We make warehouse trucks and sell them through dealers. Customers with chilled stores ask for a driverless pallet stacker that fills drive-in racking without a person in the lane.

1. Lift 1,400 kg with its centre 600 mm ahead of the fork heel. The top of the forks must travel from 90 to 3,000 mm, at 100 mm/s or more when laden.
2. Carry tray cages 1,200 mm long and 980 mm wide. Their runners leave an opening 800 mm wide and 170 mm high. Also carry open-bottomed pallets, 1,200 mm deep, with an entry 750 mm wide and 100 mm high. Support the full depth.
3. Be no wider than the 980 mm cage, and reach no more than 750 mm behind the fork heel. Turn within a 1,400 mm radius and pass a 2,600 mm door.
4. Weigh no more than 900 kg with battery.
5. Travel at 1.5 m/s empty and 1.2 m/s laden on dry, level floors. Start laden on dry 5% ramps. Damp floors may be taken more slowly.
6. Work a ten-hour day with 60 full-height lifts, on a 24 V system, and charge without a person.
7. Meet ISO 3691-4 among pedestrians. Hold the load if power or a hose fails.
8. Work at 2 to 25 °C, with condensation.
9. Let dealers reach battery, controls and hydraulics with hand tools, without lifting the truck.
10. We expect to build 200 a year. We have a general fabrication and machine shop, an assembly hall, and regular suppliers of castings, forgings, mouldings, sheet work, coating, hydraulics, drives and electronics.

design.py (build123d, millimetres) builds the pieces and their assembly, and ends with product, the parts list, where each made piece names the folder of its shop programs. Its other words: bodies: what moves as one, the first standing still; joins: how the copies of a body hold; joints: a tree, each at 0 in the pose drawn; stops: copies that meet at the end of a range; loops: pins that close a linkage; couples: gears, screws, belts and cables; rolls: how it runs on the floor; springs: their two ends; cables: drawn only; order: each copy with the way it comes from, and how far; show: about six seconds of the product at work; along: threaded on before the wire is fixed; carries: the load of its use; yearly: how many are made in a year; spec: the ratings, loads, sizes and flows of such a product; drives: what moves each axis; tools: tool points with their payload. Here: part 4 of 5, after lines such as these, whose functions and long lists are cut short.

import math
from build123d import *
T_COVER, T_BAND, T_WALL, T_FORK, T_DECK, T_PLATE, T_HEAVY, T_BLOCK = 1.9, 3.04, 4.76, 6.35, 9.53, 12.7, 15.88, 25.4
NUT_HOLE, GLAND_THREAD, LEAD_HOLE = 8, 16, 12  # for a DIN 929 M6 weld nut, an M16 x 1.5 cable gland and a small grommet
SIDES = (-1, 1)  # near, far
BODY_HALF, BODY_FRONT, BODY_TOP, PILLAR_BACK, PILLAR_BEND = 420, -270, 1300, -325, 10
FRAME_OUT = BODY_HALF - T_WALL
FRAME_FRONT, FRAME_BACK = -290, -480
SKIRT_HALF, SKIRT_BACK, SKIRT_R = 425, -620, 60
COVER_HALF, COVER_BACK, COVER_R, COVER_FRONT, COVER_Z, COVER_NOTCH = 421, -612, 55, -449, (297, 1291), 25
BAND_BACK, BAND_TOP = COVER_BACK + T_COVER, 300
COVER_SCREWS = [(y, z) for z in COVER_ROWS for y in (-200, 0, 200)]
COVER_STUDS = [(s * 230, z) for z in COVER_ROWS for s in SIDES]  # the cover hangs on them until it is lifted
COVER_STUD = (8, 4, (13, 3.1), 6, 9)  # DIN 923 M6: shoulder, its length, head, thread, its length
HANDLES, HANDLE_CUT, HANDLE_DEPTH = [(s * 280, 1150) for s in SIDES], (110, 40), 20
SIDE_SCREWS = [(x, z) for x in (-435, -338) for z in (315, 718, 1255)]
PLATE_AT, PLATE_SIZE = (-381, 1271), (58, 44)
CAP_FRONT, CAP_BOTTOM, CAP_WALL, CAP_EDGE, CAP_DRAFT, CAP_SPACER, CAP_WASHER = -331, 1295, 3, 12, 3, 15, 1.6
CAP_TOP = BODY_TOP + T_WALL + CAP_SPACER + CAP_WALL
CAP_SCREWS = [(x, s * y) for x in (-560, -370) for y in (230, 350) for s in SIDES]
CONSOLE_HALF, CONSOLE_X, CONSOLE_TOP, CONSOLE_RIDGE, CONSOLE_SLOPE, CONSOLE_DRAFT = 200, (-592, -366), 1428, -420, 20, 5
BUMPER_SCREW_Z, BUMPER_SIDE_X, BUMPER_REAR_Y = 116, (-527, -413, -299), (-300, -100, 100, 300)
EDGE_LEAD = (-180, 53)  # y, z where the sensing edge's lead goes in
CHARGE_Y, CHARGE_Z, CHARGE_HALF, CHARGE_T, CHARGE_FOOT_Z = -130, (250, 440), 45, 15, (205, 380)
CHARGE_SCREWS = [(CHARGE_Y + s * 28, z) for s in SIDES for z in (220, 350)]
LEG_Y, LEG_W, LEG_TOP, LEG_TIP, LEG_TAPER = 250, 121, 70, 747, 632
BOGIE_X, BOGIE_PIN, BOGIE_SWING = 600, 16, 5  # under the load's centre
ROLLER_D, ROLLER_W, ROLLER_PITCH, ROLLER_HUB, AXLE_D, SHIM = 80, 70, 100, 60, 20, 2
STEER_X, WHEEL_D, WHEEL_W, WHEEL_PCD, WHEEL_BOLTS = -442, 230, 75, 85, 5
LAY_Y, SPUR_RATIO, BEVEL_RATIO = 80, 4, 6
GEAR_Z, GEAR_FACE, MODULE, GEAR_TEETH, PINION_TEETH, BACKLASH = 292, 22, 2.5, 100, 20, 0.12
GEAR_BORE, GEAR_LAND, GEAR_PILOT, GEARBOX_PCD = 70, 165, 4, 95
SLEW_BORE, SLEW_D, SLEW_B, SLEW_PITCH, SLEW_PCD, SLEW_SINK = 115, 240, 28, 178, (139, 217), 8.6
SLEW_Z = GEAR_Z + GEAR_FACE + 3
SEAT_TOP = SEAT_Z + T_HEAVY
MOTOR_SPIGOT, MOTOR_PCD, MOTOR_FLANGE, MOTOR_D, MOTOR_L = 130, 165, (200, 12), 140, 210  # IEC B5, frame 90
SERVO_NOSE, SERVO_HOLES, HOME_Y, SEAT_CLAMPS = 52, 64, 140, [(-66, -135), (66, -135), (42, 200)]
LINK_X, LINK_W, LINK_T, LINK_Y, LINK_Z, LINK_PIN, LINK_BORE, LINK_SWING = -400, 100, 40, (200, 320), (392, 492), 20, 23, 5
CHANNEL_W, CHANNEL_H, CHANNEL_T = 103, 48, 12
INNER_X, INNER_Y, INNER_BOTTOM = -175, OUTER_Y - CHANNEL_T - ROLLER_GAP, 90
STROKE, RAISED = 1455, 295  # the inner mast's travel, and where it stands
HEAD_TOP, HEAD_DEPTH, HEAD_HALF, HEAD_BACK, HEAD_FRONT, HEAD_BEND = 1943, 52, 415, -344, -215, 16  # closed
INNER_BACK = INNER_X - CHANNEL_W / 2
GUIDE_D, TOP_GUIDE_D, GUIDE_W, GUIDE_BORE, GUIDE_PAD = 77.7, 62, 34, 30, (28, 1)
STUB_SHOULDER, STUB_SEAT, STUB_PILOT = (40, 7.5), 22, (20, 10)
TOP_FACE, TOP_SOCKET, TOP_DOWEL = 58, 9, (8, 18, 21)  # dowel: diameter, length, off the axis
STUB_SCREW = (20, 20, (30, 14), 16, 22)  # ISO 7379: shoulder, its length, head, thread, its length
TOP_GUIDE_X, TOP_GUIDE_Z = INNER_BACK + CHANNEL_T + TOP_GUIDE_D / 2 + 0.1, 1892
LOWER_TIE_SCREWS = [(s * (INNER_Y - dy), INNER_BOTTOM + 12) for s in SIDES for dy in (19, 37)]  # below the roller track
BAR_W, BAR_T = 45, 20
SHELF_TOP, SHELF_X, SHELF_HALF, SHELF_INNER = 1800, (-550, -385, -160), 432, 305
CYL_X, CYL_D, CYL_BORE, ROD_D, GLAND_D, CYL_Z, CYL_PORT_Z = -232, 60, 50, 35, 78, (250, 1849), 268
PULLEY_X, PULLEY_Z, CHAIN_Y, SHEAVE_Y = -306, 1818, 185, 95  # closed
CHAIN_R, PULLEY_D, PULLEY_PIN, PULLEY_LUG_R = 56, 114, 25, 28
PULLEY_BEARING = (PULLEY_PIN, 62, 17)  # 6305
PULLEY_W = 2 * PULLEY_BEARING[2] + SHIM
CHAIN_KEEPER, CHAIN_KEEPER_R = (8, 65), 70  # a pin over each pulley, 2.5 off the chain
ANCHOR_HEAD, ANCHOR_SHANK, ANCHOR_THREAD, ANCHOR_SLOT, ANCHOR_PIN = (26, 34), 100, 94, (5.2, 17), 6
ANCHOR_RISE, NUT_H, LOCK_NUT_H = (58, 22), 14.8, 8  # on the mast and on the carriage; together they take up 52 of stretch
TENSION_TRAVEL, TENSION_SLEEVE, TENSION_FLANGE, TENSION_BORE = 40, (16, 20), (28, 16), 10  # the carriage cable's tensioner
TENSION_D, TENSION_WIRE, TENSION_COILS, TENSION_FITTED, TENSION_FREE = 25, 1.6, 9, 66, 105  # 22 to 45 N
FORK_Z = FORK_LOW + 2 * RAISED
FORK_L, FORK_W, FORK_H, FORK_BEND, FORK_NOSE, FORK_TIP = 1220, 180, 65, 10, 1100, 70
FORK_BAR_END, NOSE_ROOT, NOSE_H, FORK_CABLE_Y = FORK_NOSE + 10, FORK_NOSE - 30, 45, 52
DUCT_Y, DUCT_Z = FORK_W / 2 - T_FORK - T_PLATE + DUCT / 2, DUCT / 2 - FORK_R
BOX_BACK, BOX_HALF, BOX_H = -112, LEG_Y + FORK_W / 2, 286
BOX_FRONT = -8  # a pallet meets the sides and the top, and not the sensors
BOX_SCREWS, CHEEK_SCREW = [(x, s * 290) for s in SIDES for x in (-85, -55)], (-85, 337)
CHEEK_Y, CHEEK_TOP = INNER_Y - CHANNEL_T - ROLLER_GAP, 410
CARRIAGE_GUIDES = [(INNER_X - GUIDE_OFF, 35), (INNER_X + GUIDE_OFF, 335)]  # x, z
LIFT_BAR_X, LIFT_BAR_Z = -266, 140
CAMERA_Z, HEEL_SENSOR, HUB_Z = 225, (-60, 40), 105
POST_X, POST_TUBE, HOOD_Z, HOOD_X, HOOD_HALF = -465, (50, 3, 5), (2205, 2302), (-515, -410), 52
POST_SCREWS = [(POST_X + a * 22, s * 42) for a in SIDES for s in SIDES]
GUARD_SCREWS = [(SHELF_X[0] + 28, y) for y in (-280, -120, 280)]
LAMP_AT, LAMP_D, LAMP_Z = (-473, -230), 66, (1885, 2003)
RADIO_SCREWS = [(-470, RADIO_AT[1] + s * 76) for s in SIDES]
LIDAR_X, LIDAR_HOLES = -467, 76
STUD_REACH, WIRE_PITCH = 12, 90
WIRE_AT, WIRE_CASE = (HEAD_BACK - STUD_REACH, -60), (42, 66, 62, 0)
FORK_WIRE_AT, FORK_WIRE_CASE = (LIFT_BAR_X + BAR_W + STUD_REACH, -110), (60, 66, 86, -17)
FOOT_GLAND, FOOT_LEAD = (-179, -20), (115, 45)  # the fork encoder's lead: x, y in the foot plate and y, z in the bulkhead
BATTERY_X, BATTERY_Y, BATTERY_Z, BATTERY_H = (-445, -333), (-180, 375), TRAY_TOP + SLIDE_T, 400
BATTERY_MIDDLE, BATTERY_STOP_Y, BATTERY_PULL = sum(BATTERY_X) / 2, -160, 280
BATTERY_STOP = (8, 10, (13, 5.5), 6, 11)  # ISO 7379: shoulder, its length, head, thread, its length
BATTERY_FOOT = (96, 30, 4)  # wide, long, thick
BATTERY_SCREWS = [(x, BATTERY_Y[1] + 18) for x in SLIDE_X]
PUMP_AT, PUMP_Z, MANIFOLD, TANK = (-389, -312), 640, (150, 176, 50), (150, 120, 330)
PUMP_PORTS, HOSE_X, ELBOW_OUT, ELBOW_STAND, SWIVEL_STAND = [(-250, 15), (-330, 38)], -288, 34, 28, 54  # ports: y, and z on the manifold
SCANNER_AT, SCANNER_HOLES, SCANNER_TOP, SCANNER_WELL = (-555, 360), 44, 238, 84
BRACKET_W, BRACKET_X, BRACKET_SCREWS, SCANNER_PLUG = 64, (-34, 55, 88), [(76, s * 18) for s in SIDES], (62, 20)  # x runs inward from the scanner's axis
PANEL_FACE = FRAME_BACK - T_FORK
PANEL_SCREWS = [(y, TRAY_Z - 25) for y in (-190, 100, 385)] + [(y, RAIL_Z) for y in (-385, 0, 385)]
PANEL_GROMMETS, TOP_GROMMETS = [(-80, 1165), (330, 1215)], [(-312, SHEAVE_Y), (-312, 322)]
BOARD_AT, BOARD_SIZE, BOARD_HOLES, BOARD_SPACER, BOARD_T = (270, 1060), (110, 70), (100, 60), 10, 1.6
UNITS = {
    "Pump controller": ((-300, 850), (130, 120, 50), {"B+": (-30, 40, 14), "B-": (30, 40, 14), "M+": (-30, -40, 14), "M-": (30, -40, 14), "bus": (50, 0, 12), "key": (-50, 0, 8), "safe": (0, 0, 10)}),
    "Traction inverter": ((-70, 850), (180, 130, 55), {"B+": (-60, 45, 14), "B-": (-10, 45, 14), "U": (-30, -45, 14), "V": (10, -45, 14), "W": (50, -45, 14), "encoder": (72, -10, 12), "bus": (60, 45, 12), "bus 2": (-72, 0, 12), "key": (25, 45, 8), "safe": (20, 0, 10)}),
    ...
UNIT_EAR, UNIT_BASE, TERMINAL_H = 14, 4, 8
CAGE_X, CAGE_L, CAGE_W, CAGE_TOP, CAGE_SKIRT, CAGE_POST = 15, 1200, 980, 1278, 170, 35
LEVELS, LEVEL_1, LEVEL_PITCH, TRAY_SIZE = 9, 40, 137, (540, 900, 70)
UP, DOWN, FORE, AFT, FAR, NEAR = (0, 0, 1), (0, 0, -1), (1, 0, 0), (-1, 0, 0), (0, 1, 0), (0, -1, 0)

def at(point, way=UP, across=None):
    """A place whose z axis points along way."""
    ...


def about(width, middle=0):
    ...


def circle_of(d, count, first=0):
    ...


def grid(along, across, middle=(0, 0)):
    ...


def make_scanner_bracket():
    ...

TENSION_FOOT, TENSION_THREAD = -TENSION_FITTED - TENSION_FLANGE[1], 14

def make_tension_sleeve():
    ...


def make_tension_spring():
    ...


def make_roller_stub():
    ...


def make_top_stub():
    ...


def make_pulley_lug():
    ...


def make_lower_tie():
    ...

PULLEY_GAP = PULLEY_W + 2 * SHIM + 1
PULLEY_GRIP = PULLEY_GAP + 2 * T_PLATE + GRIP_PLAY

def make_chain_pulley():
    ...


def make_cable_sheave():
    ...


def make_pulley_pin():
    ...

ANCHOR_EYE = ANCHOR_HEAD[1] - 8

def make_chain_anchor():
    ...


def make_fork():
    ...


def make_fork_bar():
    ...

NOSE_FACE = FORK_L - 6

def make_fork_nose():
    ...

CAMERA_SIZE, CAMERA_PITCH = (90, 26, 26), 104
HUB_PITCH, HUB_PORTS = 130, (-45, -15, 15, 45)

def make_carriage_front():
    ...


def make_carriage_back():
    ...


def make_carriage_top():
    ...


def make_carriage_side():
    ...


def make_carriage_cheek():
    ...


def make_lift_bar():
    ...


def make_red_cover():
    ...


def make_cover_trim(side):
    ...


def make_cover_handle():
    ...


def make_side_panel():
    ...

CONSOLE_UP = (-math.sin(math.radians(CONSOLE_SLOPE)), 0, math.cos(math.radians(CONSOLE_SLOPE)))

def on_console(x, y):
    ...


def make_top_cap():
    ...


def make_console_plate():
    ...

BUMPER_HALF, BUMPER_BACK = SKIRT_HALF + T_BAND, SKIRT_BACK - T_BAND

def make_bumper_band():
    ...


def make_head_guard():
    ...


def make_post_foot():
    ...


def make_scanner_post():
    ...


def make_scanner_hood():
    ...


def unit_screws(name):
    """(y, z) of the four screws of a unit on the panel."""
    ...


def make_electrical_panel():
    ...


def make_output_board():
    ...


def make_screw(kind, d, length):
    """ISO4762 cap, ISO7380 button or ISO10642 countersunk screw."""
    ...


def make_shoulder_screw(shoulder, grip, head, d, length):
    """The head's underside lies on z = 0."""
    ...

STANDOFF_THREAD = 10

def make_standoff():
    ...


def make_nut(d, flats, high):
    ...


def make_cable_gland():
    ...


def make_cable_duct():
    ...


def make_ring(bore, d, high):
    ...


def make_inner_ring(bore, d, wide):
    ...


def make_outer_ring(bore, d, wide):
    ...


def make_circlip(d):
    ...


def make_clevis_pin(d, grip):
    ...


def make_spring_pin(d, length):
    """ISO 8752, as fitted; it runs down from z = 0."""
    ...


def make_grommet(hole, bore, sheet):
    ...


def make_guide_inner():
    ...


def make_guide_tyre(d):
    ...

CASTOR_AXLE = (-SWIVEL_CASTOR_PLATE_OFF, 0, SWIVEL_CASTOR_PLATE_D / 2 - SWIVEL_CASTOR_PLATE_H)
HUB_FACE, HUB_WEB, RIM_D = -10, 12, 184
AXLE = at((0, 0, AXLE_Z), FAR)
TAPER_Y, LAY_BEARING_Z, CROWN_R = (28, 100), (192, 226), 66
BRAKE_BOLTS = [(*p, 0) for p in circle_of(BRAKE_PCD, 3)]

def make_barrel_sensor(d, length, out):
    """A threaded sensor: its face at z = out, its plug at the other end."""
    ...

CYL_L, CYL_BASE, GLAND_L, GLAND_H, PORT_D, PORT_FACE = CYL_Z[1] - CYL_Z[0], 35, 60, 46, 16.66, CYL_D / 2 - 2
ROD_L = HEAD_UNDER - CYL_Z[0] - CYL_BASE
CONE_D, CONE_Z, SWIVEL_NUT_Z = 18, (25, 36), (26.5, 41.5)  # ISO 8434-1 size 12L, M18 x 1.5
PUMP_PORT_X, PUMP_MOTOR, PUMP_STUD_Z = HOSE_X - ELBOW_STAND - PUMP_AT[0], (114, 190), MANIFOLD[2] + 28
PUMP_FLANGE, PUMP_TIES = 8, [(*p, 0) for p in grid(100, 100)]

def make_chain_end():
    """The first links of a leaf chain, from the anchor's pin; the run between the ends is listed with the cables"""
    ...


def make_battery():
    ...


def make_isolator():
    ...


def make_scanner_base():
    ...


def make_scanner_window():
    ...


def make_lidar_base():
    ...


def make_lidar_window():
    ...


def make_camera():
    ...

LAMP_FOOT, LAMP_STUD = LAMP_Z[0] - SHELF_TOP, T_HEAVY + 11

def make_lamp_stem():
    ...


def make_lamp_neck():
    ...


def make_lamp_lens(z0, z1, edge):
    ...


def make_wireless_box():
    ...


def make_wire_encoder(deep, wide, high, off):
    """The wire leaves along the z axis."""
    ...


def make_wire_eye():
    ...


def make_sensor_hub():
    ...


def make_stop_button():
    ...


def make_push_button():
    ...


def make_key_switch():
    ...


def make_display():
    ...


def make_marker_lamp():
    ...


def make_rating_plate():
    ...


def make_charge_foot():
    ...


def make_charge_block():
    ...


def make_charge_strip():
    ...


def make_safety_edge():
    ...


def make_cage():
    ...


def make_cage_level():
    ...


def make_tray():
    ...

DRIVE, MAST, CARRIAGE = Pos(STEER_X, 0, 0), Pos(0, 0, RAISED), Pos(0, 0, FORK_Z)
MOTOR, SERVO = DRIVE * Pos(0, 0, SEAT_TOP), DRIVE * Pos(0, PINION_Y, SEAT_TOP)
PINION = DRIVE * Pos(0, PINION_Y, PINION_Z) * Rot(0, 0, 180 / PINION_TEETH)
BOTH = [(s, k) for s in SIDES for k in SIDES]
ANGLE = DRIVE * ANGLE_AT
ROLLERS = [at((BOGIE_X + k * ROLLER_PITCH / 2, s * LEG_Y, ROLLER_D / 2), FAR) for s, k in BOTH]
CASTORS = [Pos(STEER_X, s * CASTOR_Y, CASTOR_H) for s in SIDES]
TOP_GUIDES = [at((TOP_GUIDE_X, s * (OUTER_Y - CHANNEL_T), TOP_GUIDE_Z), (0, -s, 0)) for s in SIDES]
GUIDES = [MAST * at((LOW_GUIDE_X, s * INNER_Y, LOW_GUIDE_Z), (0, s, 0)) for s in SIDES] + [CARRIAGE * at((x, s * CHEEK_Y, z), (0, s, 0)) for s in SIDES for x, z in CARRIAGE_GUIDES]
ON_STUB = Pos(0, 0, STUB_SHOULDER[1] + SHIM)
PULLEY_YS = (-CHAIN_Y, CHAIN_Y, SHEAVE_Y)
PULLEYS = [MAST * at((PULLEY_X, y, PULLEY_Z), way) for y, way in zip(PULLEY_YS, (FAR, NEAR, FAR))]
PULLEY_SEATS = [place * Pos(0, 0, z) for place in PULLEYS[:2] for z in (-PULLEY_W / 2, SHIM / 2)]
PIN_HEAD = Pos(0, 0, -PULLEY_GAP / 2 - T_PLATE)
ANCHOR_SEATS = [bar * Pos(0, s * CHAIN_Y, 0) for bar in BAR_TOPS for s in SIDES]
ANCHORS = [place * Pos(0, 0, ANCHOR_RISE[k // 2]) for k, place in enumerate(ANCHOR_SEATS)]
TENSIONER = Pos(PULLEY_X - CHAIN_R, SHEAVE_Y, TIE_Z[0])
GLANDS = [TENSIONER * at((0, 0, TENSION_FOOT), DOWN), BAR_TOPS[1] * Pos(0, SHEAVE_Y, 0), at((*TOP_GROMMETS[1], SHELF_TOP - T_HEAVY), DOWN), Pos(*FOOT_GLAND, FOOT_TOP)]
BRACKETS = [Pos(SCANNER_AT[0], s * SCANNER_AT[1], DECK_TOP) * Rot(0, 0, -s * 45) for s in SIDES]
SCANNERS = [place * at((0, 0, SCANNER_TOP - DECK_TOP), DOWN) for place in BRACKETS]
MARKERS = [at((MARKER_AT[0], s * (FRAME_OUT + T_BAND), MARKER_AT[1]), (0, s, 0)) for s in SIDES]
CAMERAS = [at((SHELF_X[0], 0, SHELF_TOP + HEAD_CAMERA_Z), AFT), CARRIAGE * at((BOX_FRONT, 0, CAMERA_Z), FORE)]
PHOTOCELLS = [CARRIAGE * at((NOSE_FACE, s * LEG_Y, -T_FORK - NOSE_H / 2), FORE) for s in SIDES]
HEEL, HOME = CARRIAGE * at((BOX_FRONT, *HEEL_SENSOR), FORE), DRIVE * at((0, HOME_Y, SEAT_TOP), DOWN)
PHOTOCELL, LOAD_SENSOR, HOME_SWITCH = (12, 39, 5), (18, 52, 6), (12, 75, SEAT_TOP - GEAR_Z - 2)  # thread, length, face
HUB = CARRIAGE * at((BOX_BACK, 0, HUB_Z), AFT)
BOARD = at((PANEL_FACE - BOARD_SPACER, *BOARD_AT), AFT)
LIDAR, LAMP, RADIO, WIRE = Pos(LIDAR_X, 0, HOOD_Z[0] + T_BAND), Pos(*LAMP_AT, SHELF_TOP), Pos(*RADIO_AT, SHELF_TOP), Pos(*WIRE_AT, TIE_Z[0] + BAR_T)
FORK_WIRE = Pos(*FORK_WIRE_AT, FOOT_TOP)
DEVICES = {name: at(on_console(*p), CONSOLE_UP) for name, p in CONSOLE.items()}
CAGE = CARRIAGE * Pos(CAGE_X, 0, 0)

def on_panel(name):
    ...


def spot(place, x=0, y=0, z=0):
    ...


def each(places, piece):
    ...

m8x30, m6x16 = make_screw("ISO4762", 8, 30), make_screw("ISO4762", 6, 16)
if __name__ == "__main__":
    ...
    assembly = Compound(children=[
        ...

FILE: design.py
        *each([MAST * Pos(PULLEY_X, y + k * (PULLEY_GAP + T_PLATE) / 2, PULLEY_Z) for y in PULLEY_YS for k in SIDES], make_pulley_lug()),  # Pulley lug
        MAST * Pos(INNER_BACK, 0, 0) * make_lower_tie(),  # Lower tie-1
        *each([MAST * at((INNER_BACK - T_PLATE, *p), AFT) for p in LOWER_TIE_SCREWS], make_screw("ISO4762", 8, 22)),  # Tie screw
        *each(GUIDES, make_roller_stub()),  # Roller stub
        *each([place * Pos(0, 0, STUB_SHOULDER[1]) for place in GUIDES + TOP_GUIDES], make_ring(GUIDE_BORE + 0.1, STUB_SHOULDER[0], SHIM)),  # Guide shim
        *each([place * ON_STUB for place in GUIDES], make_guide_inner()),  # Guide race
        *each([place * ON_STUB for place in GUIDES], make_guide_tyre(GUIDE_D)),  # Guide roller
        *each(TOP_GUIDES, make_top_stub()),  # Top stub
        *each([place * ON_STUB for place in TOP_GUIDES], make_guide_inner()),  # Top race
        *each([place * ON_STUB for place in TOP_GUIDES], make_guide_tyre(TOP_GUIDE_D)),  # Top roller
        *each([place * at((0, 0, -CHANNEL_T), DOWN) for place in TOP_GUIDES], make_shoulder_screw(*STUB_SCREW)),  # Stub screw
        *each([place * Pos(TOP_DOWEL[2], 0, TOP_DOWEL[1] - CHANNEL_T) for place in TOP_GUIDES], make_spring_pin(*TOP_DOWEL[:2])),  # Stub dowel
        *each(PULLEYS[:2], make_chain_pulley()),  # Chain pulley
        PULLEYS[2] * make_cable_sheave(),  # Cable sheave-1
        *each(PULLEY_SEATS, make_inner_ring(*PULLEY_BEARING)),  # Pulley inner ring
        *each(PULLEY_SEATS, make_outer_ring(*PULLEY_BEARING)),  # Pulley outer ring
        *each([place * Pos(0, 0, z) for place in PULLEYS[:2] for z in (-PULLEY_W / 2 - SHIM, -SHIM / 2, PULLEY_W / 2)], make_ring(PULLEY_PIN, 35, SHIM)),  # Pulley shim
        *each([place * PIN_HEAD for place in PULLEYS], make_pulley_pin()),  # Pulley pin
        *each([place * PIN_HEAD * Pos(0, 0, PULLEY_GRIP + 0.05) for place in PULLEYS], make_circlip(PULLEY_PIN)),  # Pulley circlip
        *each([MAST * at((PULLEY_X, y + CHAIN_KEEPER[1] / 2, PULLEY_Z + CHAIN_KEEPER_R), FAR) for y in PULLEY_YS], make_spring_pin(*CHAIN_KEEPER)),  # Chain keeper
        *each(ANCHORS, make_chain_anchor()),  # Chain anchor
        *each([place * at((0, 0, -BAR_T), DOWN, FAR) for place in ANCHOR_SEATS], make_nut(16, 24, NUT_H)),  # Anchor nut
        *each([place * at((0, 0, 0), UP, FAR) for place in ANCHOR_SEATS], make_nut(16, 24, LOCK_NUT_H)),  # Anchor lock nut
        *each([place * Pos(0, 0, ANCHOR_EYE) for place in ANCHORS], make_chain_end()),  # Chain end
        *each([place * at((0, -ANCHOR_HEAD[0] / 2, ANCHOR_EYE), FAR) for place in ANCHORS], make_clevis_pin(ANCHOR_PIN, ANCHOR_HEAD[0] + 0.2)),  # Anchor pin
        *each([place * at((0, ANCHOR_HEAD[0] / 2 + 0.25, ANCHOR_EYE), FAR) for place in ANCHORS], make_circlip(ANCHOR_PIN)),  # Anchor circlip
        TENSIONER * make_tension_sleeve(),  # Tension sleeve-1
        TENSIONER * Pos(0, 0, -TENSION_FITTED) * make_tension_spring(),  # Tension spring-1
        TENSIONER * Pos(0, 0, BAR_T) * make_circlip(TENSION_SLEEVE[0]),  # Tension circlip-1
        # carriage
        *each([CARRIAGE * Pos(0, s * LEG_Y, 0) for s in SIDES], make_fork()),  # Fork
        *each([CARRIAGE * Pos(0, s * LEG_Y + k * (FORK_W / 2 - T_FORK - T_PLATE / 2), 0) for s, k in BOTH], make_fork_bar()),  # Fork bar
        *each([CARRIAGE * Pos(0, s * LEG_Y, 0) for s in SIDES], make_fork_nose()),  # Fork nose
        CARRIAGE * Pos(BOX_FRONT, 0, 0) * make_carriage_front(),  # Carriage front-1
        CARRIAGE * make_carriage_back(),  # Carriage back-1
        CARRIAGE * Pos(0, 0, BOX_H) * make_carriage_top(),  # Carriage top-1
        *each([CARRIAGE * Pos(0, s * (BOX_HALF - T_FORK / 2), 0) for s in SIDES], make_carriage_side()),  # Carriage side
        *each([CARRIAGE * Pos(0, s * (CHEEK_Y - T_HEAVY / 2), 0) for s in SIDES], make_carriage_cheek()),  # Carriage cheek
        *each([CARRIAGE * Pos(*p, BOX_H) for p in BOX_SCREWS] + [CARRIAGE * at((CHEEK_SCREW[0], s * CHEEK_Y, CHEEK_SCREW[1]), (0, s, 0)) for s in SIDES], make_screw("ISO7380", 6, 8)),  # Plug screw
        CARRIAGE * Pos(0, 0, LIFT_BAR_Z) * make_lift_bar(),  # Lift bar-1
        *each([CARRIAGE * Pos(0, s * LEG_Y + DUCT_Y, DUCT_Z) for s in SIDES], make_cable_duct()),  # Cable duct
        *each(GLANDS, make_cable_gland()),  # Cable gland
        *each(PHOTOCELLS, make_barrel_sensor(*PHOTOCELL)),  # Photocell
        HEEL * make_barrel_sensor(*LOAD_SENSOR),  # Load sensor-1
        HEEL * make_nut(18, 24, 4),  # Load sensor nut-1
        HUB * make_sensor_hub(),  # Sensor hub-1
        *each([HUB * Pos(x, 0, 4) for x in about(HUB_PITCH)], make_screw("ISO4762", 5, 12)),  # Hub screw
        *each(CAMERAS, make_camera()),  # Depth camera
        *each([place * Pos(x, 0, 2) for place in CAMERAS for x in about(CAMERA_PITCH + 8)], make_screw("ISO7380", 3, 6)),  # Camera screw
        # sensor head
        Pos(0, 0, SHELF_TOP) * make_head_guard(),  # Head guard-1
        *each([Pos(*p, SHELF_TOP + T_BAND) for p in GUARD_SCREWS], m6x16),  # Guard screw
        Pos(0, 0, SHELF_TOP) * make_post_foot(),  # Post foot-1
        Pos(POST_X, 0, 0) * make_scanner_post(),  # Scanner post-1
        Pos(0, 0, HOOD_Z[0]) * make_scanner_hood(),  # Scanner hood-1
        *each([Pos(*p, SHELF_TOP + T_FORK) for p in POST_SCREWS], m6x16),  # Post screw
        LIDAR * make_lidar_base(),  # Lidar base-1
        LIDAR * make_lidar_window(),  # Lidar window-1
        *each([LIDAR * at((*p, -T_BAND), DOWN) for p in grid(LIDAR_HOLES, LIDAR_HOLES)], make_screw("ISO7380", 5, 12)),  # Lidar screw
        LAMP * make_lamp_stem(),  # Lamp foot-1
        LAMP * make_lamp_neck(),  # Lamp neck-1
        LAMP * make_lamp_lens(LAMP_FOOT, LAMP_FOOT + 55, 0),  # Lamp lens-1
        LAMP * make_lamp_lens(LAMP_FOOT + 55, LAMP_Z[1] - SHELF_TOP, 6),  # Lamp top-1
        LAMP * at((0, 0, -T_HEAVY), DOWN) * make_nut(16, 22, 5),  # Lamp nut-1
        RADIO * make_wireless_box(),  # Wireless box-1
        *each([Pos(*p, SHELF_TOP + 3) for p in RADIO_SCREWS], m6x16),  # Box screw
        WIRE * make_wire_encoder(*WIRE_CASE),  # Height encoder-1
        FORK_WIRE * make_wire_encoder(*FORK_WIRE_CASE),  # Fork encoder-1
        *each([place * Pos(-case[3], y, 4) for place, case in ((WIRE, WIRE_CASE), (FORK_WIRE, FORK_WIRE_CASE)) for y in about(WIRE_PITCH)], m6x16),  # Encoder screw
        *each([MAST * at((HEAD_BACK, WIRE_AT[1], HEAD_TOP - 34), AFT), CARRIAGE * at((LIFT_BAR_X + BAR_W, FORK_WIRE_AT[1], LIFT_BAR_Z + BAR_T / 2), FORE)], make_wire_eye()),  # Wire stud
        # electrics in the body
        *each(SCANNERS, make_scanner_base()),  # Safety scanner
        *each(SCANNERS, make_scanner_window()),  # Scanner window
        *each(BRACKETS, make_scanner_bracket()),  # Scanner bracket
        *each([place * at((*p, -T_BAND), DOWN) for place in SCANNERS for p in grid(SCANNER_HOLES, SCANNER_HOLES)], make_screw("ISO4762", 5, 12)),  # Scanner screw
        *each([place * Pos(*p, T_BAND) for place in BRACKETS for p in BRACKET_SCREWS], make_screw("ISO4762", 6, 12)),  # Bracket screw
        Location() * make_battery(),  # Battery-1
        *each([Pos(*p, BATTERY_Z + BATTERY_FOOT[2]) for p in BATTERY_SCREWS], make_screw("ISO4762", 6, 20)),  # Battery screw
        at((BATTERY_MIDDLE, BATTERY_STOP_Y, BATTERY_Z - BATTERY_STOP[1]), DOWN) * make_shoulder_screw(*BATTERY_STOP),  # Battery stop-1
        Pos(FRAME_BACK, 0, 0) * make_electrical_panel(),  # Electrical panel-1
        *each([at((PANEL_FACE, *p), AFT) for p in PANEL_SCREWS], m6x16),  # Panel screw
        on_panel("Pump controller"),  # Pump controller-1
        on_panel("Traction inverter"),  # Traction inverter-1
        on_panel("Steering drive"),  # Steering drive-1
        on_panel("Converter"),  # Converter-1
        on_panel("Contactor"),  # Contactor-1
        on_panel("Fuse box"),  # Fuse box-1
        on_panel("Charging relay"),  # Charging relay-1
        on_panel("Return bar"),  # Return bar-1
        on_panel("Safety controller"),  # Safety controller-1
        on_panel("Computer"),  # Computer-1
        on_panel("Network switch"),  # Network switch-1
        on_panel("Safety relay"),  # Safety relay-1
        at((PANEL_FACE, *UNITS["Isolator"][0]), AFT) * make_isolator(),  # Isolator-1
        *each([at((PANEL_FACE - UNIT_BASE, *p), AFT) for name in UNITS for p in unit_screws(name)], make_screw("ISO4762", 5, 10)),  # Unit screw
        BOARD * make_output_board(),  # Output board-1
        *each([BOARD * Pos(*p, -BOARD_SPACER) for p in grid(*BOARD_HOLES)], make_ring(3.2, 6, BOARD_SPACER)),  # Board spacer
        *each([BOARD * Pos(*p, BOARD_T) for p in grid(*BOARD_HOLES)], make_screw("ISO4762", 3, 16)),  # Board screw
        *each([at((FRAME_BACK, *p), AFT) for p in PANEL_GROMMETS], make_grommet(40, 32, T_FORK)),  # Panel grommet
        *each([Pos(*p, BODY_TOP) for p in TOP_GROMMETS] + [at((BODY_FRONT, *FOOT_LEAD), AFT)], make_grommet(20, 14, T_WALL)),  # Top grommet
        at((SKIRT_BACK + T_FORK, *EDGE_LEAD), AFT) * make_grommet(LEAD_HOLE, 8, T_FORK),  # Skirt grommet-1
        Location() * make_charge_foot(),  # Charging foot-1
        Location() * make_charge_block(),  # Charging block-1
        *each([Pos(0, CHARGE_Y + s * 22, 0) for s in SIDES], make_charge_strip()),  # Charging strip
        *each([at((BAND_BACK + T_BAND, *p), FORE) for p in CHARGE_SCREWS], m6x16),  # Charging screw
        *each(MARKERS, make_marker_lamp()),  # Marker lamp
        *each([place * at((0, 0, -T_BAND), DOWN) for place in MARKERS], make_nut(16, 19, 4)),  # Marker nut
        # covers
        *each([Pos(0, s * (FRAME_OUT + T_COVER / 2), 0) for s in SIDES], make_side_panel()),  # Side panel
        *each([at((x, s * (FRAME_OUT + T_COVER), z), (0, s, 0)) for s in SIDES for x, z in SIDE_SCREWS], make_screw("ISO7380", 6, 8)),  # Side screw
        at((PLATE_AT[0], -FRAME_OUT - T_COVER, PLATE_AT[1]), NEAR) * make_rating_plate(),  # Rating plate-1
        Location() * make_red_cover(),  # Red cover-1
        Location() * make_cover_trim(-1),  # Cover trim near-1
        Location() * make_cover_trim(1),  # Cover trim far-1
        *each([at((COVER_BACK, *p), AFT) for p in HANDLES], make_cover_handle()),  # Cover handle
        *each([at((BAND_BACK - COVER_STUD[1], *p), AFT) for p in COVER_STUDS], make_shoulder_screw(*COVER_STUD)),  # Cover stud
        *each([at((BAND_BACK + t, *p), FORE) for t, row in ((T_BAND, COVER_STUDS[:2]), (T_WALL, COVER_STUDS[2:])) for p in row], make_nut(6, 10, 3.2)),  # Stud nut
        *each([at((COVER_BACK, *p), AFT) for p in COVER_SCREWS], make_screw("ISO7380", 6, 12)),  # Cover screw
        Location() * make_top_cap(),  # Top cap-1
        *each([Pos(*p, BODY_TOP + T_WALL) for p in CAP_SCREWS], make_standoff()),  # Cap spacer
        *each([Pos(*p, CAP_TOP) for p in CAP_SCREWS], make_ring(6.4, 18, CAP_WASHER)),  # Cap washer
        *each([Pos(*p, CAP_TOP + CAP_WASHER) for p in CAP_SCREWS], make_screw("ISO7380", 6, 12)),  # Cap screw
        at(on_console(CONSOLE_RIDGE, 0), CONSOLE_UP) * Pos(0, 0, -CAP_WALL) * make_console_plate(),  # Console plate-1
        DEVICES["stop"] * make_stop_button(),  # Stop button-1
        DEVICES["key"] * make_key_switch(),  # Key switch-1
        *each([DEVICES["start"], DEVICES["reset"]], make_push_button()),  # Push button
        DEVICES["display"] * make_display(),  # Display-1
        *each([place * at((0, 0, -CAP_WALL - T_COVER), DOWN) for place in DEVICES.values()], make_nut(22, 27, 5)),  # Device nut
        Location() * make_bumper_band(),  # Bumper band-1
        Location() * make_safety_edge(),  # Safety edge-1
        *each([at((x, s * BUMPER_HALF, BUMPER_SCREW_Z), (0, s, 0)) for s in SIDES for x in BUMPER_SIDE_X] + [at((BUMPER_BACK, y, BUMPER_SCREW_Z), AFT) for y in BUMPER_REAR_Y], make_screw("ISO7380", 6, 10)),  # Bumper screw
        # the load
        CAGE * make_cage(),  # Cage-1
        *each([CAGE * Pos(0, 0, LEVEL_1 + k * LEVEL_PITCH) for k in range(LEVELS)], make_cage_level()),  # Cage level
        *each([CAGE * Pos(CAGE_L / 2 + s * (CAGE_L - CAGE_POST) / 4, 0, LEVEL_1 + k * LEVEL_PITCH) * Rot(0, 0, 90 + s * 90) for k in range(LEVELS) for s in SIDES], make_tray()),  # Tray
    ])


# ================================================================ pieces
BLACK, RED, ZINC = "#232323 paint", "#c8382b paint", "zinc steel"
S235, S355, C45, ALLOY = "mild steel S235", "structural steel S355", "steel C45", "alloy steel 42CrMo4"


def made(material, finish, *names, **more):
    return {name: {"folder": name.lower().replace(" ", "_"), "material": material, "finish": finish, **more} for name in names}


def bought(what, material, finish, grams, **more):
    return {"bought": what, "material": material, "finish": finish, "grams": grams, **more}


def standard(what, *names, finish=ZINC):
    return {name: {"bought": what, "finish": finish} for name in names}


def thread(d, start, end, pitch=None, male=False):
    return {"male": male, "d": d, "pitch": pitch or {5: 0.8, 6: 1, 8: 1.25, 10: 1.5, 12: 1.75, 16: 2}[d], "from": list(start), "to": list(end)}


def tapped(d, points, z0, z1):
    return [thread(d, (*p[:2], z0), (*p[:2], z1)) for p in points]


def male(d, z0, z1, pitch=None):
    return [thread(d, (0, 0, z0), (0, 0, z1), pitch, True)]


def female(d, z0, z1, pitch=None):
    return [thread(d, (0, 0, z0), (0, 0, z1), pitch)]


def barrel_thread(d, length, out):
    return male(d, out, out - length, 1)


def shoulder_thread(shoulder, grip, head, d, length):
    return male(d, -grip, -grip - length)


def gland_thread(x, y, z0, z1):
    return [thread(GLAND_THREAD, (x, y, z0), (x, y, z1), 1.5)]


GEARBOX = "bevel-helical drive gearbox 24:1, 435 N m, oil filled, with elastic input coupling, 30207 and 30205 taper bearings and lip seal"
TRACTION = "induction traction motor 24 V 1.5 kW, 3000 rpm, 18 N m peak, IEC B5, with 6205 bearings"
# The 16 N m size, ordered with fewer springs, so that the empty truck keeps its legs down in a protective stop.
BRAKE = "spring-applied brake 11 N m, reduced spring set, 24 V 30 W, bore 20, 128 x 57.4, with steel flange"
ENCODER = "hollow-shaft safety encoder, 1024 lines, two isolated outputs, bore 12, on a brake flange"
ANGLE_ENCODER = "absolute safety encoder, multi-turn, 24 V, with measuring pinion, module 2.5, 20 teeth"
SWIVEL = "hydraulic swivel elbow 12L, M18 x 1.5, 315 bar, with the end of its DN8 hose"
STEERING = "servo 24 V 400 W with planetary gearbox 40:1 and absolute encoder, 42 N m"
SLEWING = "bolted crossed roller bearing 115 x 240 x 28, static 135 kN"
CYLINDER = "hydraulic plunger cylinder, rod 35, stroke 1455, 250 bar, with burst valve"
POWER_PACK = "hydraulic power pack 24 V 3 kW, 6.7 l/min, 210 bar, 4 l tank, with check, relief and proportional lowering valves"
CASTOR = "swivel castor, top plate 135 x 110, 125 x 50 polyurethane, heavy fork, 500 kg"
LOAD_ROLLER, WHEEL = "polyurethane load roller 80 x 70 for 6204 bearings, 600 kg", "polyurethane drive wheel 230 x 75, 5 holes, 1100 kg"
GUIDE, TOP_GUIDE = "mast roller bearing 30 x 77.7 x 34, sealed, with side-thrust pad", "mast roller bearing 30 x 62 x 34, sealed, with side-thrust pad"
PULLEY_BALLS = "ball bearing 6305-2RS, 25 x 62 x 17"
NAVIGATOR, SCANNER = "navigation laser scanner 24 V 8 W, Ethernet", "safety laser scanner 275 degrees, 24 V 4 W"
BEACON, CHARGER, TRAY_CAGE = "signal tower lamp 24 V 3 W, blue and green, with sounder", "charging connector, 2 poles, 100 A", "stainless tray cage 1200 x 980 with 18 trays"
DEVICE_THREAD, PORT = male(22, 0, -16, 1.5), 1.337

pieces = {
    **made(S235, BLACK, "Bulkhead", "Skirt", "Deck", "Side frame", "Waist band", "Battery tray", "Battery keeper", "Pump shelf", "Panel rail"),
    **made(S355, BLACK, "Mast tie"),
    **made(S235, BLACK, "Barrel pad", "Saddle", "Crosshead band", "Bumper band", "Head guard", "Scanner post", "Scanner hood", "Console plate", "Scanner bracket"),
    **made(S355, BLACK, "Base bar", "Leg block", "Foot block", "Base corner", "Top plate", "Leg side", "Leg top", "Leg floor", "Leg nose", "Tower", "Link stop", "Spring bridge", "Spring plate", "Spring pilot", "Outer upright near", "Outer upright far",
           "Mast gusset", "Mast stay", "Anchor bar", "Pedestal", "Cylinder seat", "Post foot", "Seat lug", "Inner upright near", "Inner upright far", "Mast rail", "Crosshead plate", "Crosshead rib",
           "Pulley lug", "Lower tie", "Roller stub", "Fork", "Fork bar", "Carriage back", "Carriage top", "Carriage side", "Carriage cheek"),
    **made(S355, BLACK, "Foot plate", threads=gland_thread(*FOOT_GLAND, 0, T_PLATE)),
    **made(S355, BLACK, "Lift bar", threads=gland_thread(PULLEY_X + CHAIN_R, SHEAVE_Y, 0, BAR_T)),
    **made(S355, BLACK, "Mast shelf", threads=gland_thread(*TOP_GROMMETS[1], -T_HEAVY, 0)),
    **made(S235, BLACK, "Fork nose", threads=[thread(12, *[(x, 0, -T_FORK - NOSE_H / 2) for x in (NOSE_FACE, NOSE_FACE - T_WALL)], 1)]),
    **made(S355, BLACK, "Carriage front", threads=[thread(18, (0, *HEEL_SENSOR), (-T_DECK, *HEEL_SENSOR), 1)]),
    **made(S355, BLACK, "Drive seat", threads=[thread(12, (0, HOME_Y, 0), (0, HOME_Y, T_HEAVY), 1)]),
    **made(S355, ZINC, "Rocker", "Link", "Roller sleeve", "Spring cup"),
    **made(S235, ZINC, "Castor shim"),
    **made(C45, ZINC, "Chain pulley", "Roller axle", "Top stub"),
    **made(ALLOY, ZINC, "Chain anchor", threads=male(16, -ANCHOR_SHANK, ANCHOR_THREAD - ANCHOR_SHANK)),
    **made(ALLOY, ZINC, "Pulley pin"),
    **made(ALLOY, "blackened steel", "Bogie pin", "Link pin", "Ring gear", "Steering pinion"),
    **made("spring steel", "blackened steel", "Drive spring", "Tension spring"),
    **made("acetal (POM)", "black plastic", "Cable sheave"),
    **made("acetal (POM)", "black plastic", "Tension sleeve", threads=gland_thread(0, 0, TENSION_FOOT, TENSION_FOOT + TENSION_THREAD)),
    **made("PC", "clear", "Mast screen"),
    **made("steel DC01", RED, "Red cover"),
    **made("steel DC01", BLACK, "Side panel"),
    **made("ABS", "#c8382b plastic", "Top cap"),
    **made("aluminium 5052-H32", "aluminium", "Electrical panel"),
    **made("FR4", "green", "Output board"),
    **made(S355, BLACK, "Crosshead gusset"),
    **standard("ISO4762 M3x16", "Board screw"),
    **standard("ISO7380 M3x6", "Camera screw"),
    **standard("ISO4762 M5x10", "Unit screw"),
    **standard("ISO4762 M5x12", "Hub screw", "Scanner screw"),
    **standard("ISO7380 M5x12", "Lidar screw", finish="blackened steel"),
    **standard("ISO4762 M5x16", "Angle screw"),
    **standard("ISO7380 M6x8", "Side screw", finish="blackened steel"),
    **standard("ISO7380 M6x12", "Cover screw", "Cap screw", finish="blackened steel"),
    **standard("ISO7380 M6x8", "Plug screw"),
    **standard("ISO7380 M6x10", "Bumper screw", "Pillar screw"),
    **standard("ISO7380 M6x16", "Screen screw", finish="blackened steel"),
    **standard("ISO7380 M8x12", "Nose screw"),
    **standard("ISO4762 M6x12", "Bracket screw"),
    **standard("ISO4762 M6x16", "Servo screw", "Pinion screw", "Guard screw", "Post screw", "Box screw", "Encoder screw", "Panel screw", "Charging screw"),
    **standard("ISO4762 M6x20", "Battery screw"),
    **standard("ISO4762 M6x70", "Tank screw", "Brake screw"),
    **standard("ISO4762 M8x12", "Saddle screw"),
    **standard("ISO4762 M8x22", "Tie screw"),
    **standard("ISO4762 M8x30", "Slewing screw", "Ring gear screw"),
    **standard("ISO4762 M8x60", "Keeper screw", "Pump screw"),
    **standard("ISO4762 M10x18", "Castor screw"),
    **standard("ISO4762 M10x22", "Motor screw"),
    **standard("ISO4762 M10x45", "Gearbox screw"),
    **standard("ISO4762 M12x25", "Wheel screw"),

    **standard("ISO10642 M12x35", "Rod screw"),
    **standard("ISO4032 M16", "Anchor nut"),
    **standard("ISO4762 M16x60", "Jacking screw"),
    **standard("ISO4035 M6", "Stud nut"),
    **standard("ISO4035 M16", "Anchor lock nut", "Jacking nut"),
    **standard("BEARING 6204", "Roller inner ring", "Roller outer ring", finish="ground steel"),
    "Stub screw": bought("socket shoulder screw ISO 7379, shoulder 20 x 20, thread M16, 12.9", "steel", "blackened steel", 150, threads=shoulder_thread(*STUB_SCREW)),
    "Battery stop": bought("socket shoulder screw ISO 7379, shoulder 8 x 10, thread M6", "steel", "blackened steel", 11, threads=shoulder_thread(*BATTERY_STOP)),
    "Cover stud": bought("pan head shoulder screw DIN 923 M6 x 4", "steel", "blackened steel", 6, threads=shoulder_thread(*COVER_STUD)),
    "Stub dowel": bought("slotted spring pin ISO 8752 8 x 18, heavy duty, 42.76 kN", "spring steel", "blackened steel", 4),
    "Chain keeper": bought("slotted spring pin ISO 8752 8 x 65, heavy duty, 42.76 kN", "spring steel", "blackened steel", 15),
    "Weld nut": bought("hexagon weld nut DIN 929 M6, unplated", "steel", BLACK, 3, threads=female(6, -0.7, 5)),
    "Roll pin": bought("slotted spring pin ISO 8752 4 x 30, heavy duty, 11.24 kN", "spring steel", "blackened steel", 1.8),
    "Anchor pin": bought("leaf chain anchor pin 6 x 29 with circlip groove, hardened", "steel", "blackened steel", 7),
    "Anchor circlip": bought("shaft circlip DIN 471 6 x 0.7, groove 5.7 x 0.8", "spring steel", "blackened steel", 0.1, flexible=True),
    "Bogie circlip": bought("shaft circlip DIN 471 16 x 1, groove 15.2 x 1.1", "spring steel", "blackened steel", 0.7, flexible=True),
    "Link circlip": bought("shaft circlip DIN 471 20 x 1.2, groove 19 x 1.3", "spring steel", "blackened steel", 1.3, flexible=True),
    "Pulley circlip": bought("shaft circlip DIN 471 25 x 1.2, groove 23.9 x 1.3", "spring steel", "blackened steel", 1.9, flexible=True),
    "Tension circlip": bought("shaft circlip DIN 471 16 x 1, groove 15.2 x 1.1", "spring steel", "blackened steel", 0.7, flexible=True),
    "Rocker bush": bought("flanged composite bush 16 x 18 x 12, flange 24", "steel with bronze and PTFE lining", "tin-plated steel", 6.5),
    "Link bush": bought("flanged composite bush 20 x 23 x 21.5, flange 30", "steel with bronze and PTFE lining", "tin-plated steel", 20),
    "Roller shim": bought("shim ring DIN 988 20 x 28 x 2", "steel", "steel", 4.7),
    "Pulley shim": bought("shim ring DIN 988 25 x 35 x 2", "steel", "steel", 7.4),
    "Guide shim": bought("shim ring 30 x 40 x 2; 1 to 3 thick, chosen for 0.5 of side play", "steel", "steel", 8.6),
    "Pinion washer": bought("shaft end washer 6.6 x 28 x 2", "steel", ZINC, 9),
    "Board spacer": bought("spacer sleeve 3.2 x 6 x 10", "PA6", "white plastic", 0.3),
    "Cap spacer": bought("male-female hexagon standoff M6 x 15 + 10, 10 across flats", "brass", "nickel", 10, threads=male(6, 0, -STANDOFF_THREAD) + female(6, CAP_SPACER, CAP_SPACER - STANDOFF_THREAD)),
    "Battery slide": bought("self-adhesive slide strip 20 x 3, oil-filled nylon, cut to length and punched", "PA6", "white plastic", 40),
    "Cover handle": bought("recessed pull handle, snap-in, for a 110 x 40 cut-out in 2 mm sheet", "PA6", "black plastic", 22),
    "Cover trim near": bought("self-adhesive edge trim 16 x 1.5, cut to 410", "PVC", "#c8382b plastic", 13),
    "Cover trim far": bought("self-adhesive edge trim 16 x 1.5, cut to 670", "PVC", "#c8382b plastic", 21),
    **dict.fromkeys(("Cap washer", "Screen washer"), bought("large washer ISO 7093 6.4 x 18 x 1.6", "steel", "blackened steel", 2.8)),
    "Panel grommet": bought("rubber grommet for a 40 mm hole, 40 x 32, 6 mm panel", "rubber", "black rubber", 8),
    "Top grommet": bought("rubber grommet for a 20 mm hole, 20 x 14, 5 mm panel", "rubber", "black rubber", 2),
    "Skirt grommet": bought("rubber grommet for a 12 mm hole, 12 x 8, 6 mm panel", "rubber", "black rubber", 1),
    "Cable gland": bought("brass cable gland M16 x 1.5, cable 5 to 9 mm, IP68", "brass", "nickel", 26, threads=male(GLAND_THREAD, 0, -6, 1.5)),
    "Cable duct": bought("self-adhesive cable duct 8 x 8, cut to length", "PVC", "black plastic", 32),
    "Roller hub": bought(LOAD_ROLLER, "steel", "#d2691e paint", 800),
    "Roller tyre": bought(LOAD_ROLLER, "polyurethane", "#c9a070 plastic", 180),
    "Castor plate": bought(CASTOR, "steel", ZINC, 800),
    "Castor fork": bought(CASTOR, "steel", ZINC, 850),
    "Castor wheel": bought(CASTOR, "polyurethane", "#c9a070 plastic", 700),
    "Drive wheel": bought(WHEEL, "cast iron", "dark grey paint", 5300),
    "Drive tyre": bought(WHEEL, "polyurethane", "#c9a070 plastic", 1300),
    "Slewing outer ring": bought(SLEWING, "bearing steel", "ground steel", 3971),
    "Slewing inner ring": bought(SLEWING, "bearing steel", "ground steel", 2829, threads=tapped(8, circle_of(SLEW_PCD[0], 12, 15), 0, SLEW_B)),
    "Gearbox case": bought(GEARBOX, "cast iron", "dark grey paint", 14000, threads=tapped(10, circle_of(GEARBOX_PCD, 6), GEAR_Z, GEAR_Z - 20)),
    "Input shaft": bought(GEARBOX, "steel", "ground steel", 370),
    "Coupling ring": bought(GEARBOX, "polyurethane", "red plastic", 18),
    "Coupling hub": bought(GEARBOX, "steel", "steel", 420),
    "Lay shaft": bought(GEARBOX, "steel", "ground steel", 2100),
    "Wheel shaft": bought(GEARBOX, "steel", "ground steel", 3600, threads=tapped(12, circle_of(WHEEL_PCD, WHEEL_BOLTS), HUB_FACE, HUB_FACE + 16)),
    "Input bearing": bought(GEARBOX, "bearing steel", "ground steel", 115),
    "Lay bearing": bought(GEARBOX, "bearing steel", "ground steel", 150),
    "Wheel bearing": bought(GEARBOX, "bearing steel", "ground steel", 330),
    "Wheel shaft seal": bought(GEARBOX, "rubber NBR", "black rubber", 15),
    "Traction housing": bought(TRACTION, "aluminium", "aluminium", 3800, threads=tapped(6, BRAKE_BOLTS, MOTOR_L, MOTOR_L - 13)),
    "Traction stator": bought(TRACTION, "steel and copper", "copper", 7200),
    "Traction rotor": bought(TRACTION, "steel", "steel", 4800),
    "Traction bearing": bought(TRACTION, "bearing steel", "ground steel", 130),
    "Brake flange": bought(BRAKE, "steel", "ground steel", 735),
    "Brake body": bought(BRAKE, "steel", ZINC, 1718),
    "Brake plate": bought(BRAKE, "steel", "blackened steel", 626),
    "Brake disc": bought(BRAKE, "steel hub, aluminium disc with linings", "black plastic", 255),
    "Encoder case": bought(ENCODER, "aluminium", "black paint", 160),
    "Encoder disc": bought(ENCODER, "steel", "steel", 40),
    "Angle encoder": bought(ANGLE_ENCODER, "aluminium", "#e8c21a paint", 220),
    "Angle pinion": bought(ANGLE_ENCODER, "steel", "steel", 220),
    "Steering servo": bought(STEERING, "aluminium and steel", "black paint", 3600),
    "Steering shaft": bought(STEERING, "steel", "steel", 300, threads=female(6, 0.5, 17)),
    "Home switch": bought("inductive switch M12 x 1, 24 V, 4 mm", "brass", "nickel", 40, threads=barrel_thread(*HOME_SWITCH)),
    "Lift barrel": bought(CYLINDER, "steel", BLACK, 12700, threads=[thread(PORT_D, (-PORT_FACE, 0, CYL_PORT_Z - CYL_Z[0]), (15 - PORT_FACE, 0, CYL_PORT_Z - CYL_Z[0]), PORT)]),
    "Lift rod": bought(CYLINDER, "steel", "chrome", 12800, threads=female(12, ROD_L, ROD_L - 26)),
    "Elbow": bought("hydraulic elbow G3/8, adjustable, 330 bar, with the swivel nut of its DN8 hose", "steel", ZINC, 100, threads=male(PORT_D, 0, -12, PORT)),
    "Port adaptor": bought("straight hydraulic adaptor G3/8 to 12L, long, 315 bar", "steel", ZINC, 80, threads=male(PORT_D, 0, -12, PORT) + male(CONE_D, *CONE_Z, 1.5)),
    "Swivel elbow": bought(SWIVEL, "steel", ZINC, 70),
    "Swivel nut": bought(SWIVEL, "steel", ZINC, 22, threads=female(CONE_D, SWIVEL_NUT_Z[0], CONE_Z[1] + 3, 1.5)),
    "Pump manifold": bought(POWER_PACK, "aluminium", "aluminium", 5200, threads=[thread(PORT_D, (PUMP_PORT_X, y - PUMP_AT[1], z), (PUMP_PORT_X - 14, y - PUMP_AT[1], z), PORT) for y, z in PUMP_PORTS]),
    "Oil tank": bought(POWER_PACK, "HDPE", "white plastic", 4000, threads=tapped(6, PUMP_TIES, 0, -15)),  # with its oil and brass inserts
    "Pump motor": bought(POWER_PACK, "steel and copper", "black paint", 8500),
    "Guide race": bought(GUIDE, "bearing steel", "ground steel", 245),
    "Guide roller": bought(GUIDE, "bearing steel", "ground steel", 870),
    "Top race": bought(TOP_GUIDE, "bearing steel", "ground steel", 245),
    "Top roller": bought(TOP_GUIDE, "bearing steel", "ground steel", 420),
    "Pulley inner ring": bought(PULLEY_BALLS, "bearing steel", "ground steel", 70),
    "Pulley outer ring": bought(PULLEY_BALLS, "bearing steel", "ground steel", 160),
    "Chain end": bought("end links of a leaf chain LH1034, pitch 15.875, 48.9 kN", "alloy steel", "blackened steel", 85),
    "Photocell": bought("photoelectric sensor M12 x 1, 24 V, 300 mm", "brass", "nickel", 25, threads=barrel_thread(*PHOTOCELL)),
    "Load sensor": bought("photoelectric sensor M18 x 1, 24 V, 50 mm", "brass", "nickel", 60, threads=barrel_thread(*LOAD_SENSOR)),
    "Sensor nut": bought("sensor lock nut M12 x 1", "brass", "nickel", 4, threads=female(12, 0, 4, 1)),
    "Load sensor nut": bought("sensor lock nut M18 x 1", "brass", "nickel", 8, threads=female(18, 0, 4, 1)),
    "Sensor hub": bought("sensor hub, Ethernet and 24 V, five M12 sockets", "PBT", "dark grey plastic", 180),
    "Depth camera": bought("depth camera 24 V 4 W, 0.2 to 5 m, flush mount", "aluminium", "black paint", 150),
    "Lidar base": bought(NAVIGATOR, "aluminium", "#2a2c30 paint", 600, threads=tapped(5, grid(LIDAR_HOLES, LIDAR_HOLES), 0, 11)),
    "Lidar window": bought(NAVIGATOR, "PC", "#26354a plastic", 350),
    "Safety scanner": bought(SCANNER, "aluminium", BLACK, 480, threads=tapped(5, grid(SCANNER_HOLES, SCANNER_HOLES), 0, 11.5)),
    "Scanner window": bought(SCANNER, "PC", "black plastic", 190),
    "Lamp foot": bought(BEACON, "ABS", "black plastic", 50, threads=male(16, 0, -LAMP_STUD, 1.5)),
    "Lamp neck": bought(BEACON, "aluminium", "aluminium", 70),
    "Lamp lens": bought(BEACON, "PC", "#7fb2f0 plastic", 90),
    "Lamp top": bought(BEACON, "PC", "#e4e4e4 plastic", 90),
    "Lamp nut": bought("panel nut M16 x 1.5", "brass", "nickel", 8, threads=female(16, 0, 5, 1.5)),
    "Wireless box": bought("wireless client with Ethernet and lamp ports, 24 V 6 W, IP65", "ABS", "#232323 plastic", 900),
    "Height encoder": bought("draw-wire encoder 2 m, CANopen, 24 V", "aluminium", "aluminium", 380),
    "Fork encoder": bought("draw-wire encoder 3 m, CANopen, 24 V", "aluminium", "aluminium", 600),
    "Wire stud": bought("wire end stud M6 of the draw-wire encoder", "steel", "steel", 10, threads=male(6, 0, -9)),
    "Battery": bought("lithium iron phosphate battery 25.6 V 180 Ah, 300 A, with protection, thermistors and plug", "steel", "#3a4654 paint", 58000,
                      threads=tapped(BATTERY_STOP[3], [(BATTERY_MIDDLE, BATTERY_STOP_Y)], BATTERY_Z, BATTERY_Z + 13)),
    "Isolator": bought("battery isolator switch 300 A, lockable, with extension shaft", "PA6", "red plastic", 450),
    "Pump controller": bought("dc pump controller 24 V 200 A, CAN, key input with precharge, enable input", "aluminium", "dark grey plastic", 1100),
    "Traction inverter": bought("ac traction inverter 24 V 200 A, CAN, key input with precharge, safe torque off", "aluminium", "dark grey plastic", 1700),
    "Steering drive": bought("servo drive 24 V 40 A, CAN, key input with precharge, safe torque off", "aluminium", "#2f5d9e paint", 500),
    "Converter": bought("isolated dc converter 24 V to 24 V, 10 A, with remote on-off", "aluminium", "aluminium", 700),
    "Contactor": bought("main contactor 250 A, 24 V 12 W coil, with mirror contact", "PA6", "black plastic", 650),
    "Fuse box": bought("fuse box: 200 A main, 125 A charging, 40 A steering, 15 A controls, 5 A key", "PA6", "#b03020 plastic", 350),
    "Charging relay": bought("dc relay 125 A, 24 V 6 W coil", "PA6", "black plastic", 250),
    "Return bar": bought("negative bus bar 300 A, six studs", "PA6", "black plastic", 300),
    "Safety controller": bought("safety controller 24 V 5 W, two channels, CAN and Ethernet", "PC", "#e8c21a plastic", 450),
    "Safety relay": bought("safety relay unit 24 V 3 W, two force-guided relays in series, 6 A, feedback loop, PL e", "PC", "#e8c21a plastic", 300),
    "Computer": bought("fanless navigation computer 24 V 35 W", "aluminium", "#55595e paint", 1400),
    "Network switch": bought("Ethernet switch 24 V 4 W, with 24 V on two hybrid ports", "aluminium", "#2f5d9e paint", 300),
    "Charging foot": bought(CHARGER, "PA6", "black plastic", 450, threads=[thread(6, (BAND_BACK, *p), (BAND_BACK - 16, *p)) for p in CHARGE_SCREWS]),
    "Charging block": bought(CHARGER, "PA6", "#2f9e62 plastic", 380),
    "Charging strip": bought(CHARGER, "copper", "copper", 32),
    "Marker lamp": bought("signal lamp 16 mm, LED, 24 V, red", "PC", "red plastic", 12, threads=male(16, 0, -12, 1)),
    "Marker nut": bought("panel nut M16 x 1", "PA6", "black plastic", 1, threads=female(16, 0, 4, 1)),
    "Stop button": bought("mushroom stop button, 56 head, latching, two NC contacts 24 V 3 A, 22 mm hole", "PA6", "red plastic", 60, threads=DEVICE_THREAD),
    "Key switch": bought("on-off key switch, two poles, 24 V 5 A, 22 mm hole", "zinc", "black plastic", 70, threads=DEVICE_THREAD),
    "Push button": bought("stainless push button, one NO contact 24 V 3 A, 22 mm hole", "zinc", "chrome", 40, threads=DEVICE_THREAD),
    "Display": bought("touch display 4.3 inch, 24 V 4 W, for a 22 mm hole", "PC", "black plastic", 220, threads=DEVICE_THREAD),
    "Device nut": bought("fixing nut M22 x 1.5", "PA6", "black plastic", 2, threads=female(22, 0, 5, 1.5)),
    "Rating plate": bought("self-adhesive rating plate 58 x 44", "aluminium", "#d8d8d2 paint", 5),
    "Safety edge": bought("pressure-sensitive safety bumper 58 x 50, 24 V, formed to length", "foam", "black rubber", 2200),
    "Cage": bought(TRAY_CAGE, "stainless steel", "stainless steel", 45000, prop=True),
    "Cage level": bought(TRAY_CAGE, "stainless steel", "stainless steel", 4000, prop=True),
    "Tray": bought(TRAY_CAGE, "stainless steel", "stainless steel", 3500, prop=True),
}


def n(name, *numbers):
    """Copies by number."""
    return [f"{name}-{k}" for k in numbers]


def upto(name, last, first=1):
    return n(name, *range(first, last + 1))


def one(*names):
    return [f"{name}-1" for name in names]


def pair(name, k):
    """The k-th two copies."""
    return n(name, 2 * k - 1, 2 * k)


# ================================================================ bodies and joints
OUTER, INNER = one("Outer upright near", "Outer upright far"), one("Inner upright near", "Inner upright far")
HAND = {1: "near", 2: "far"}
INPUT_PARTS = one("Input shaft", "Coupling ring")
GEARBOX_PARTS = one("Gearbox case", "Wheel shaft seal") + upto("Input bearing", 2) + upto("Lay bearing", 2) + upto("Wheel bearing", 2)
MOTOR_PARTS = one("Traction housing", "Traction stator") + upto("Traction bearing", 2)
CAGE_PARTS = one("Cage") + upto("Cage level", LEVELS) + upto("Tray", 2 * LEVELS)
ANCHOR_PARTS = ("Chain anchor", "Anchor nut", "Anchor lock nut", "Chain end", "Anchor pin", "Anchor circlip")

bodies = {
    "frame": one("Bulkhead"),
    "lower link": one("Link") + upto("Link bush", 4),
    "upper link": n("Link", 2) + upto("Link bush", 8, 5),
    "drive seat": one("Drive seat", "Slewing outer ring", "Brake flange", "Brake body", "Brake plate", "Encoder case", "Steering servo", "Angle encoder", "Home switch", "Sensor nut", "Spring plate", "Spring pilot") + MOTOR_PARTS
    + upto("Seat lug", 2) + upto("Angle screw", 2) + pair("Link pin", 2) + pair("Link circlip", 2) + upto("Slewing screw", 12) + upto("Motor screw", 4) + upto("Brake screw", 3) + upto("Servo screw", 4),
    "steering head": one("Slewing inner ring", "Ring gear") + GEARBOX_PARTS + upto("Ring gear screw", 12) + upto("Gearbox screw", 6),
    "pinion": one("Steering shaft", "Steering pinion", "Pinion washer", "Pinion screw"),
    "drive wheel": one("Wheel shaft", "Drive wheel", "Drive tyre") + upto("Wheel screw", WHEEL_BOLTS),
    "lay shaft": one("Lay shaft"),
    "angle pinion": one("Angle pinion"),
    "traction rotor": one("Traction rotor", "Brake disc", "Encoder disc", "Coupling hub") + INPUT_PARTS,
    "inner mast": INNER + one("Crosshead plate", "Crosshead band", "Crosshead rib", "Lower tie", "Wire stud") + upto("Pulley lug", 6) + upto("Tie screw", 4) + upto("Pulley inner ring", 4) + upto("Pulley shim", 6)
    + upto("Pulley pin", 3) + upto("Pulley circlip", 3) + upto("Chain keeper", 3) + [c for name in ("Mast rail", "Crosshead gusset", "Lift rod", "Rod screw", "Roller stub", "Guide shim", "Guide race") for c in pair(name, 1)],
    "carriage": one("Carriage front", "Carriage back", "Carriage top", "Lift bar", "Load sensor", "Load sensor nut", "Sensor hub") + n("Sensor nut", 2, 3) + upto("Fork bar", 4) + upto("Roller stub", 6, 3) + upto("Guide race", 6, 3)
    + upto("Guide shim", 6, 3) + n("Depth camera", 2) + n("Cable gland", 2) + n("Wire stud", 2) + upto("Plug screw", 6)
    + [c for name in ("Fork", "Fork nose", "Carriage side", "Carriage cheek", "Photocell", "Cable duct", "Hub screw") for c in pair(name, 1)] + [c for name in (*ANCHOR_PARTS, "Camera screw") for c in pair(name, 2)] + CAGE_PARTS,
    "cable sheave": one("Cable sheave"),
    "tensioner": one("Tension sleeve", "Tension circlip", "Cable gland"),
    **{f"{HAND[k]} pulley": n("Chain pulley", k) + pair("Pulley outer ring", k) for k in HAND},
    **{f"{HAND[k]} top roller": n("Top roller", k) for k in HAND},
    **{f"guide roller {k}": n("Guide roller", k) for k in range(1, 7)},
    **{f"{HAND[k]} bogie": [c for name in ("Rocker", "Rocker bush", "Roller axle", "Roller sleeve") for c in pair(name, k)]
       + [c for name in ("Roll pin", "Roller shim", "Roller inner ring") for c in upto(name, 4 * k, 4 * k - 3)] for k in HAND},
    **{f"load roller {k}": n("Roller hub", k) + n("Roller tyre", k) + pair("Roller outer ring", k) for k in range(1, 5)},
    **{f"{HAND[k]} castor": n("Castor fork", k) for k in HAND},
    **{f"{HAND[k]} castor wheel": n("Castor wheel", k) for k in HAND},
}


def hinge(body, on, place, axis, name=None, **more):
    return {"name": name or body, "type": "hinge", "on": on, "moves": body, "at": list(place.position), "axis": list(axis), **more}


LIFT_RANGE, LINK_RANGE = [-RAISED, STROKE - RAISED], [-LINK_SWING, LINK_SWING]
joints = [
    {"name": "lift", "type": "slide", "on": "frame", "moves": "inner mast", "at": [INNER_X, 0, TOP_GUIDE_Z], "axis": UP, "range": LIFT_RANGE},
    {"name": "carriage", "type": "slide", "on": "inner mast", "moves": "carriage", "at": [INNER_X, 0, FORK_Z + sum(z for _, z in CARRIAGE_GUIDES) / 2], "axis": UP, "range": LIFT_RANGE},
    hinge("lower link", "frame", Pos(LINK_X, LINK_Y[1], LINK_Z[0]), FORE, "suspension", range=LINK_RANGE, holds_by="load"),
    hinge("drive seat", "lower link", Pos(LINK_X, LINK_Y[0], LINK_Z[0]), FORE),
    hinge("upper link", "frame", Pos(LINK_X, LINK_Y[1], LINK_Z[1]), FORE, range=LINK_RANGE),
    hinge("steering head", "drive seat", DRIVE * Pos(0, 0, SLEW_Z + SLEW_B / 2), UP, "steering", range=[-90, 90]),
    hinge("pinion", "drive seat", PINION, UP),
    hinge("angle pinion", "drive seat", ANGLE * Pos(0, 0, SEAT_TOP), UP),
    hinge("drive wheel", "steering head", DRIVE * AXLE, FAR, "traction"),
    hinge("lay shaft", "steering head", DRIVE * Pos(0, LAY_Y, LAY_BEARING_Z[1]), UP),
    hinge("traction rotor", "drive seat", MOTOR * Pos(0, 0, MOTOR_L / 2), UP),
    hinge("cable sheave", "inner mast", PULLEYS[2], FAR),
    {"name": "tensioner", "type": "slide", "on": "frame", "moves": "tensioner", "at": list(spot(TENSIONER, z=BAR_T / 2)), "axis": UP, "range": [0, TENSION_TRAVEL], "holds_by": "load"},
    *[hinge(f"{HAND[k]} pulley", "inner mast", PULLEYS[k - 1], FAR) for k in HAND],
    *[hinge(f"{HAND[k]} top roller", "frame", TOP_GUIDES[k - 1] * ON_STUB, FAR) for k in HAND],
    *[hinge(f"guide roller {k}", "inner mast" if k < 3 else "carriage", place * ON_STUB, FAR) for k, place in enumerate(GUIDES, 1)],
    *[hinge(f"{HAND[k]} bogie", "frame", Pos(BOGIE_X, s * LEG_Y, ROLLER_D / 2), FAR, range=[-BOGIE_SWING, BOGIE_SWING], holds_by="load") for k, s in zip(HAND, SIDES)],
    *[hinge(f"load roller {k}", f"{HAND[(k + 1) // 2]} bogie", place, FAR) for k, place in enumerate(ROLLERS, 1)],
    *[hinge(f"{HAND[k]} castor", "frame", CASTORS[k - 1], UP) for k in HAND],
    *[hinge(f"{HAND[k]} castor wheel", f"{HAND[k]} castor", CASTORS[k - 1] * Pos(CASTOR_AXLE), FAR) for k in HAND],
]
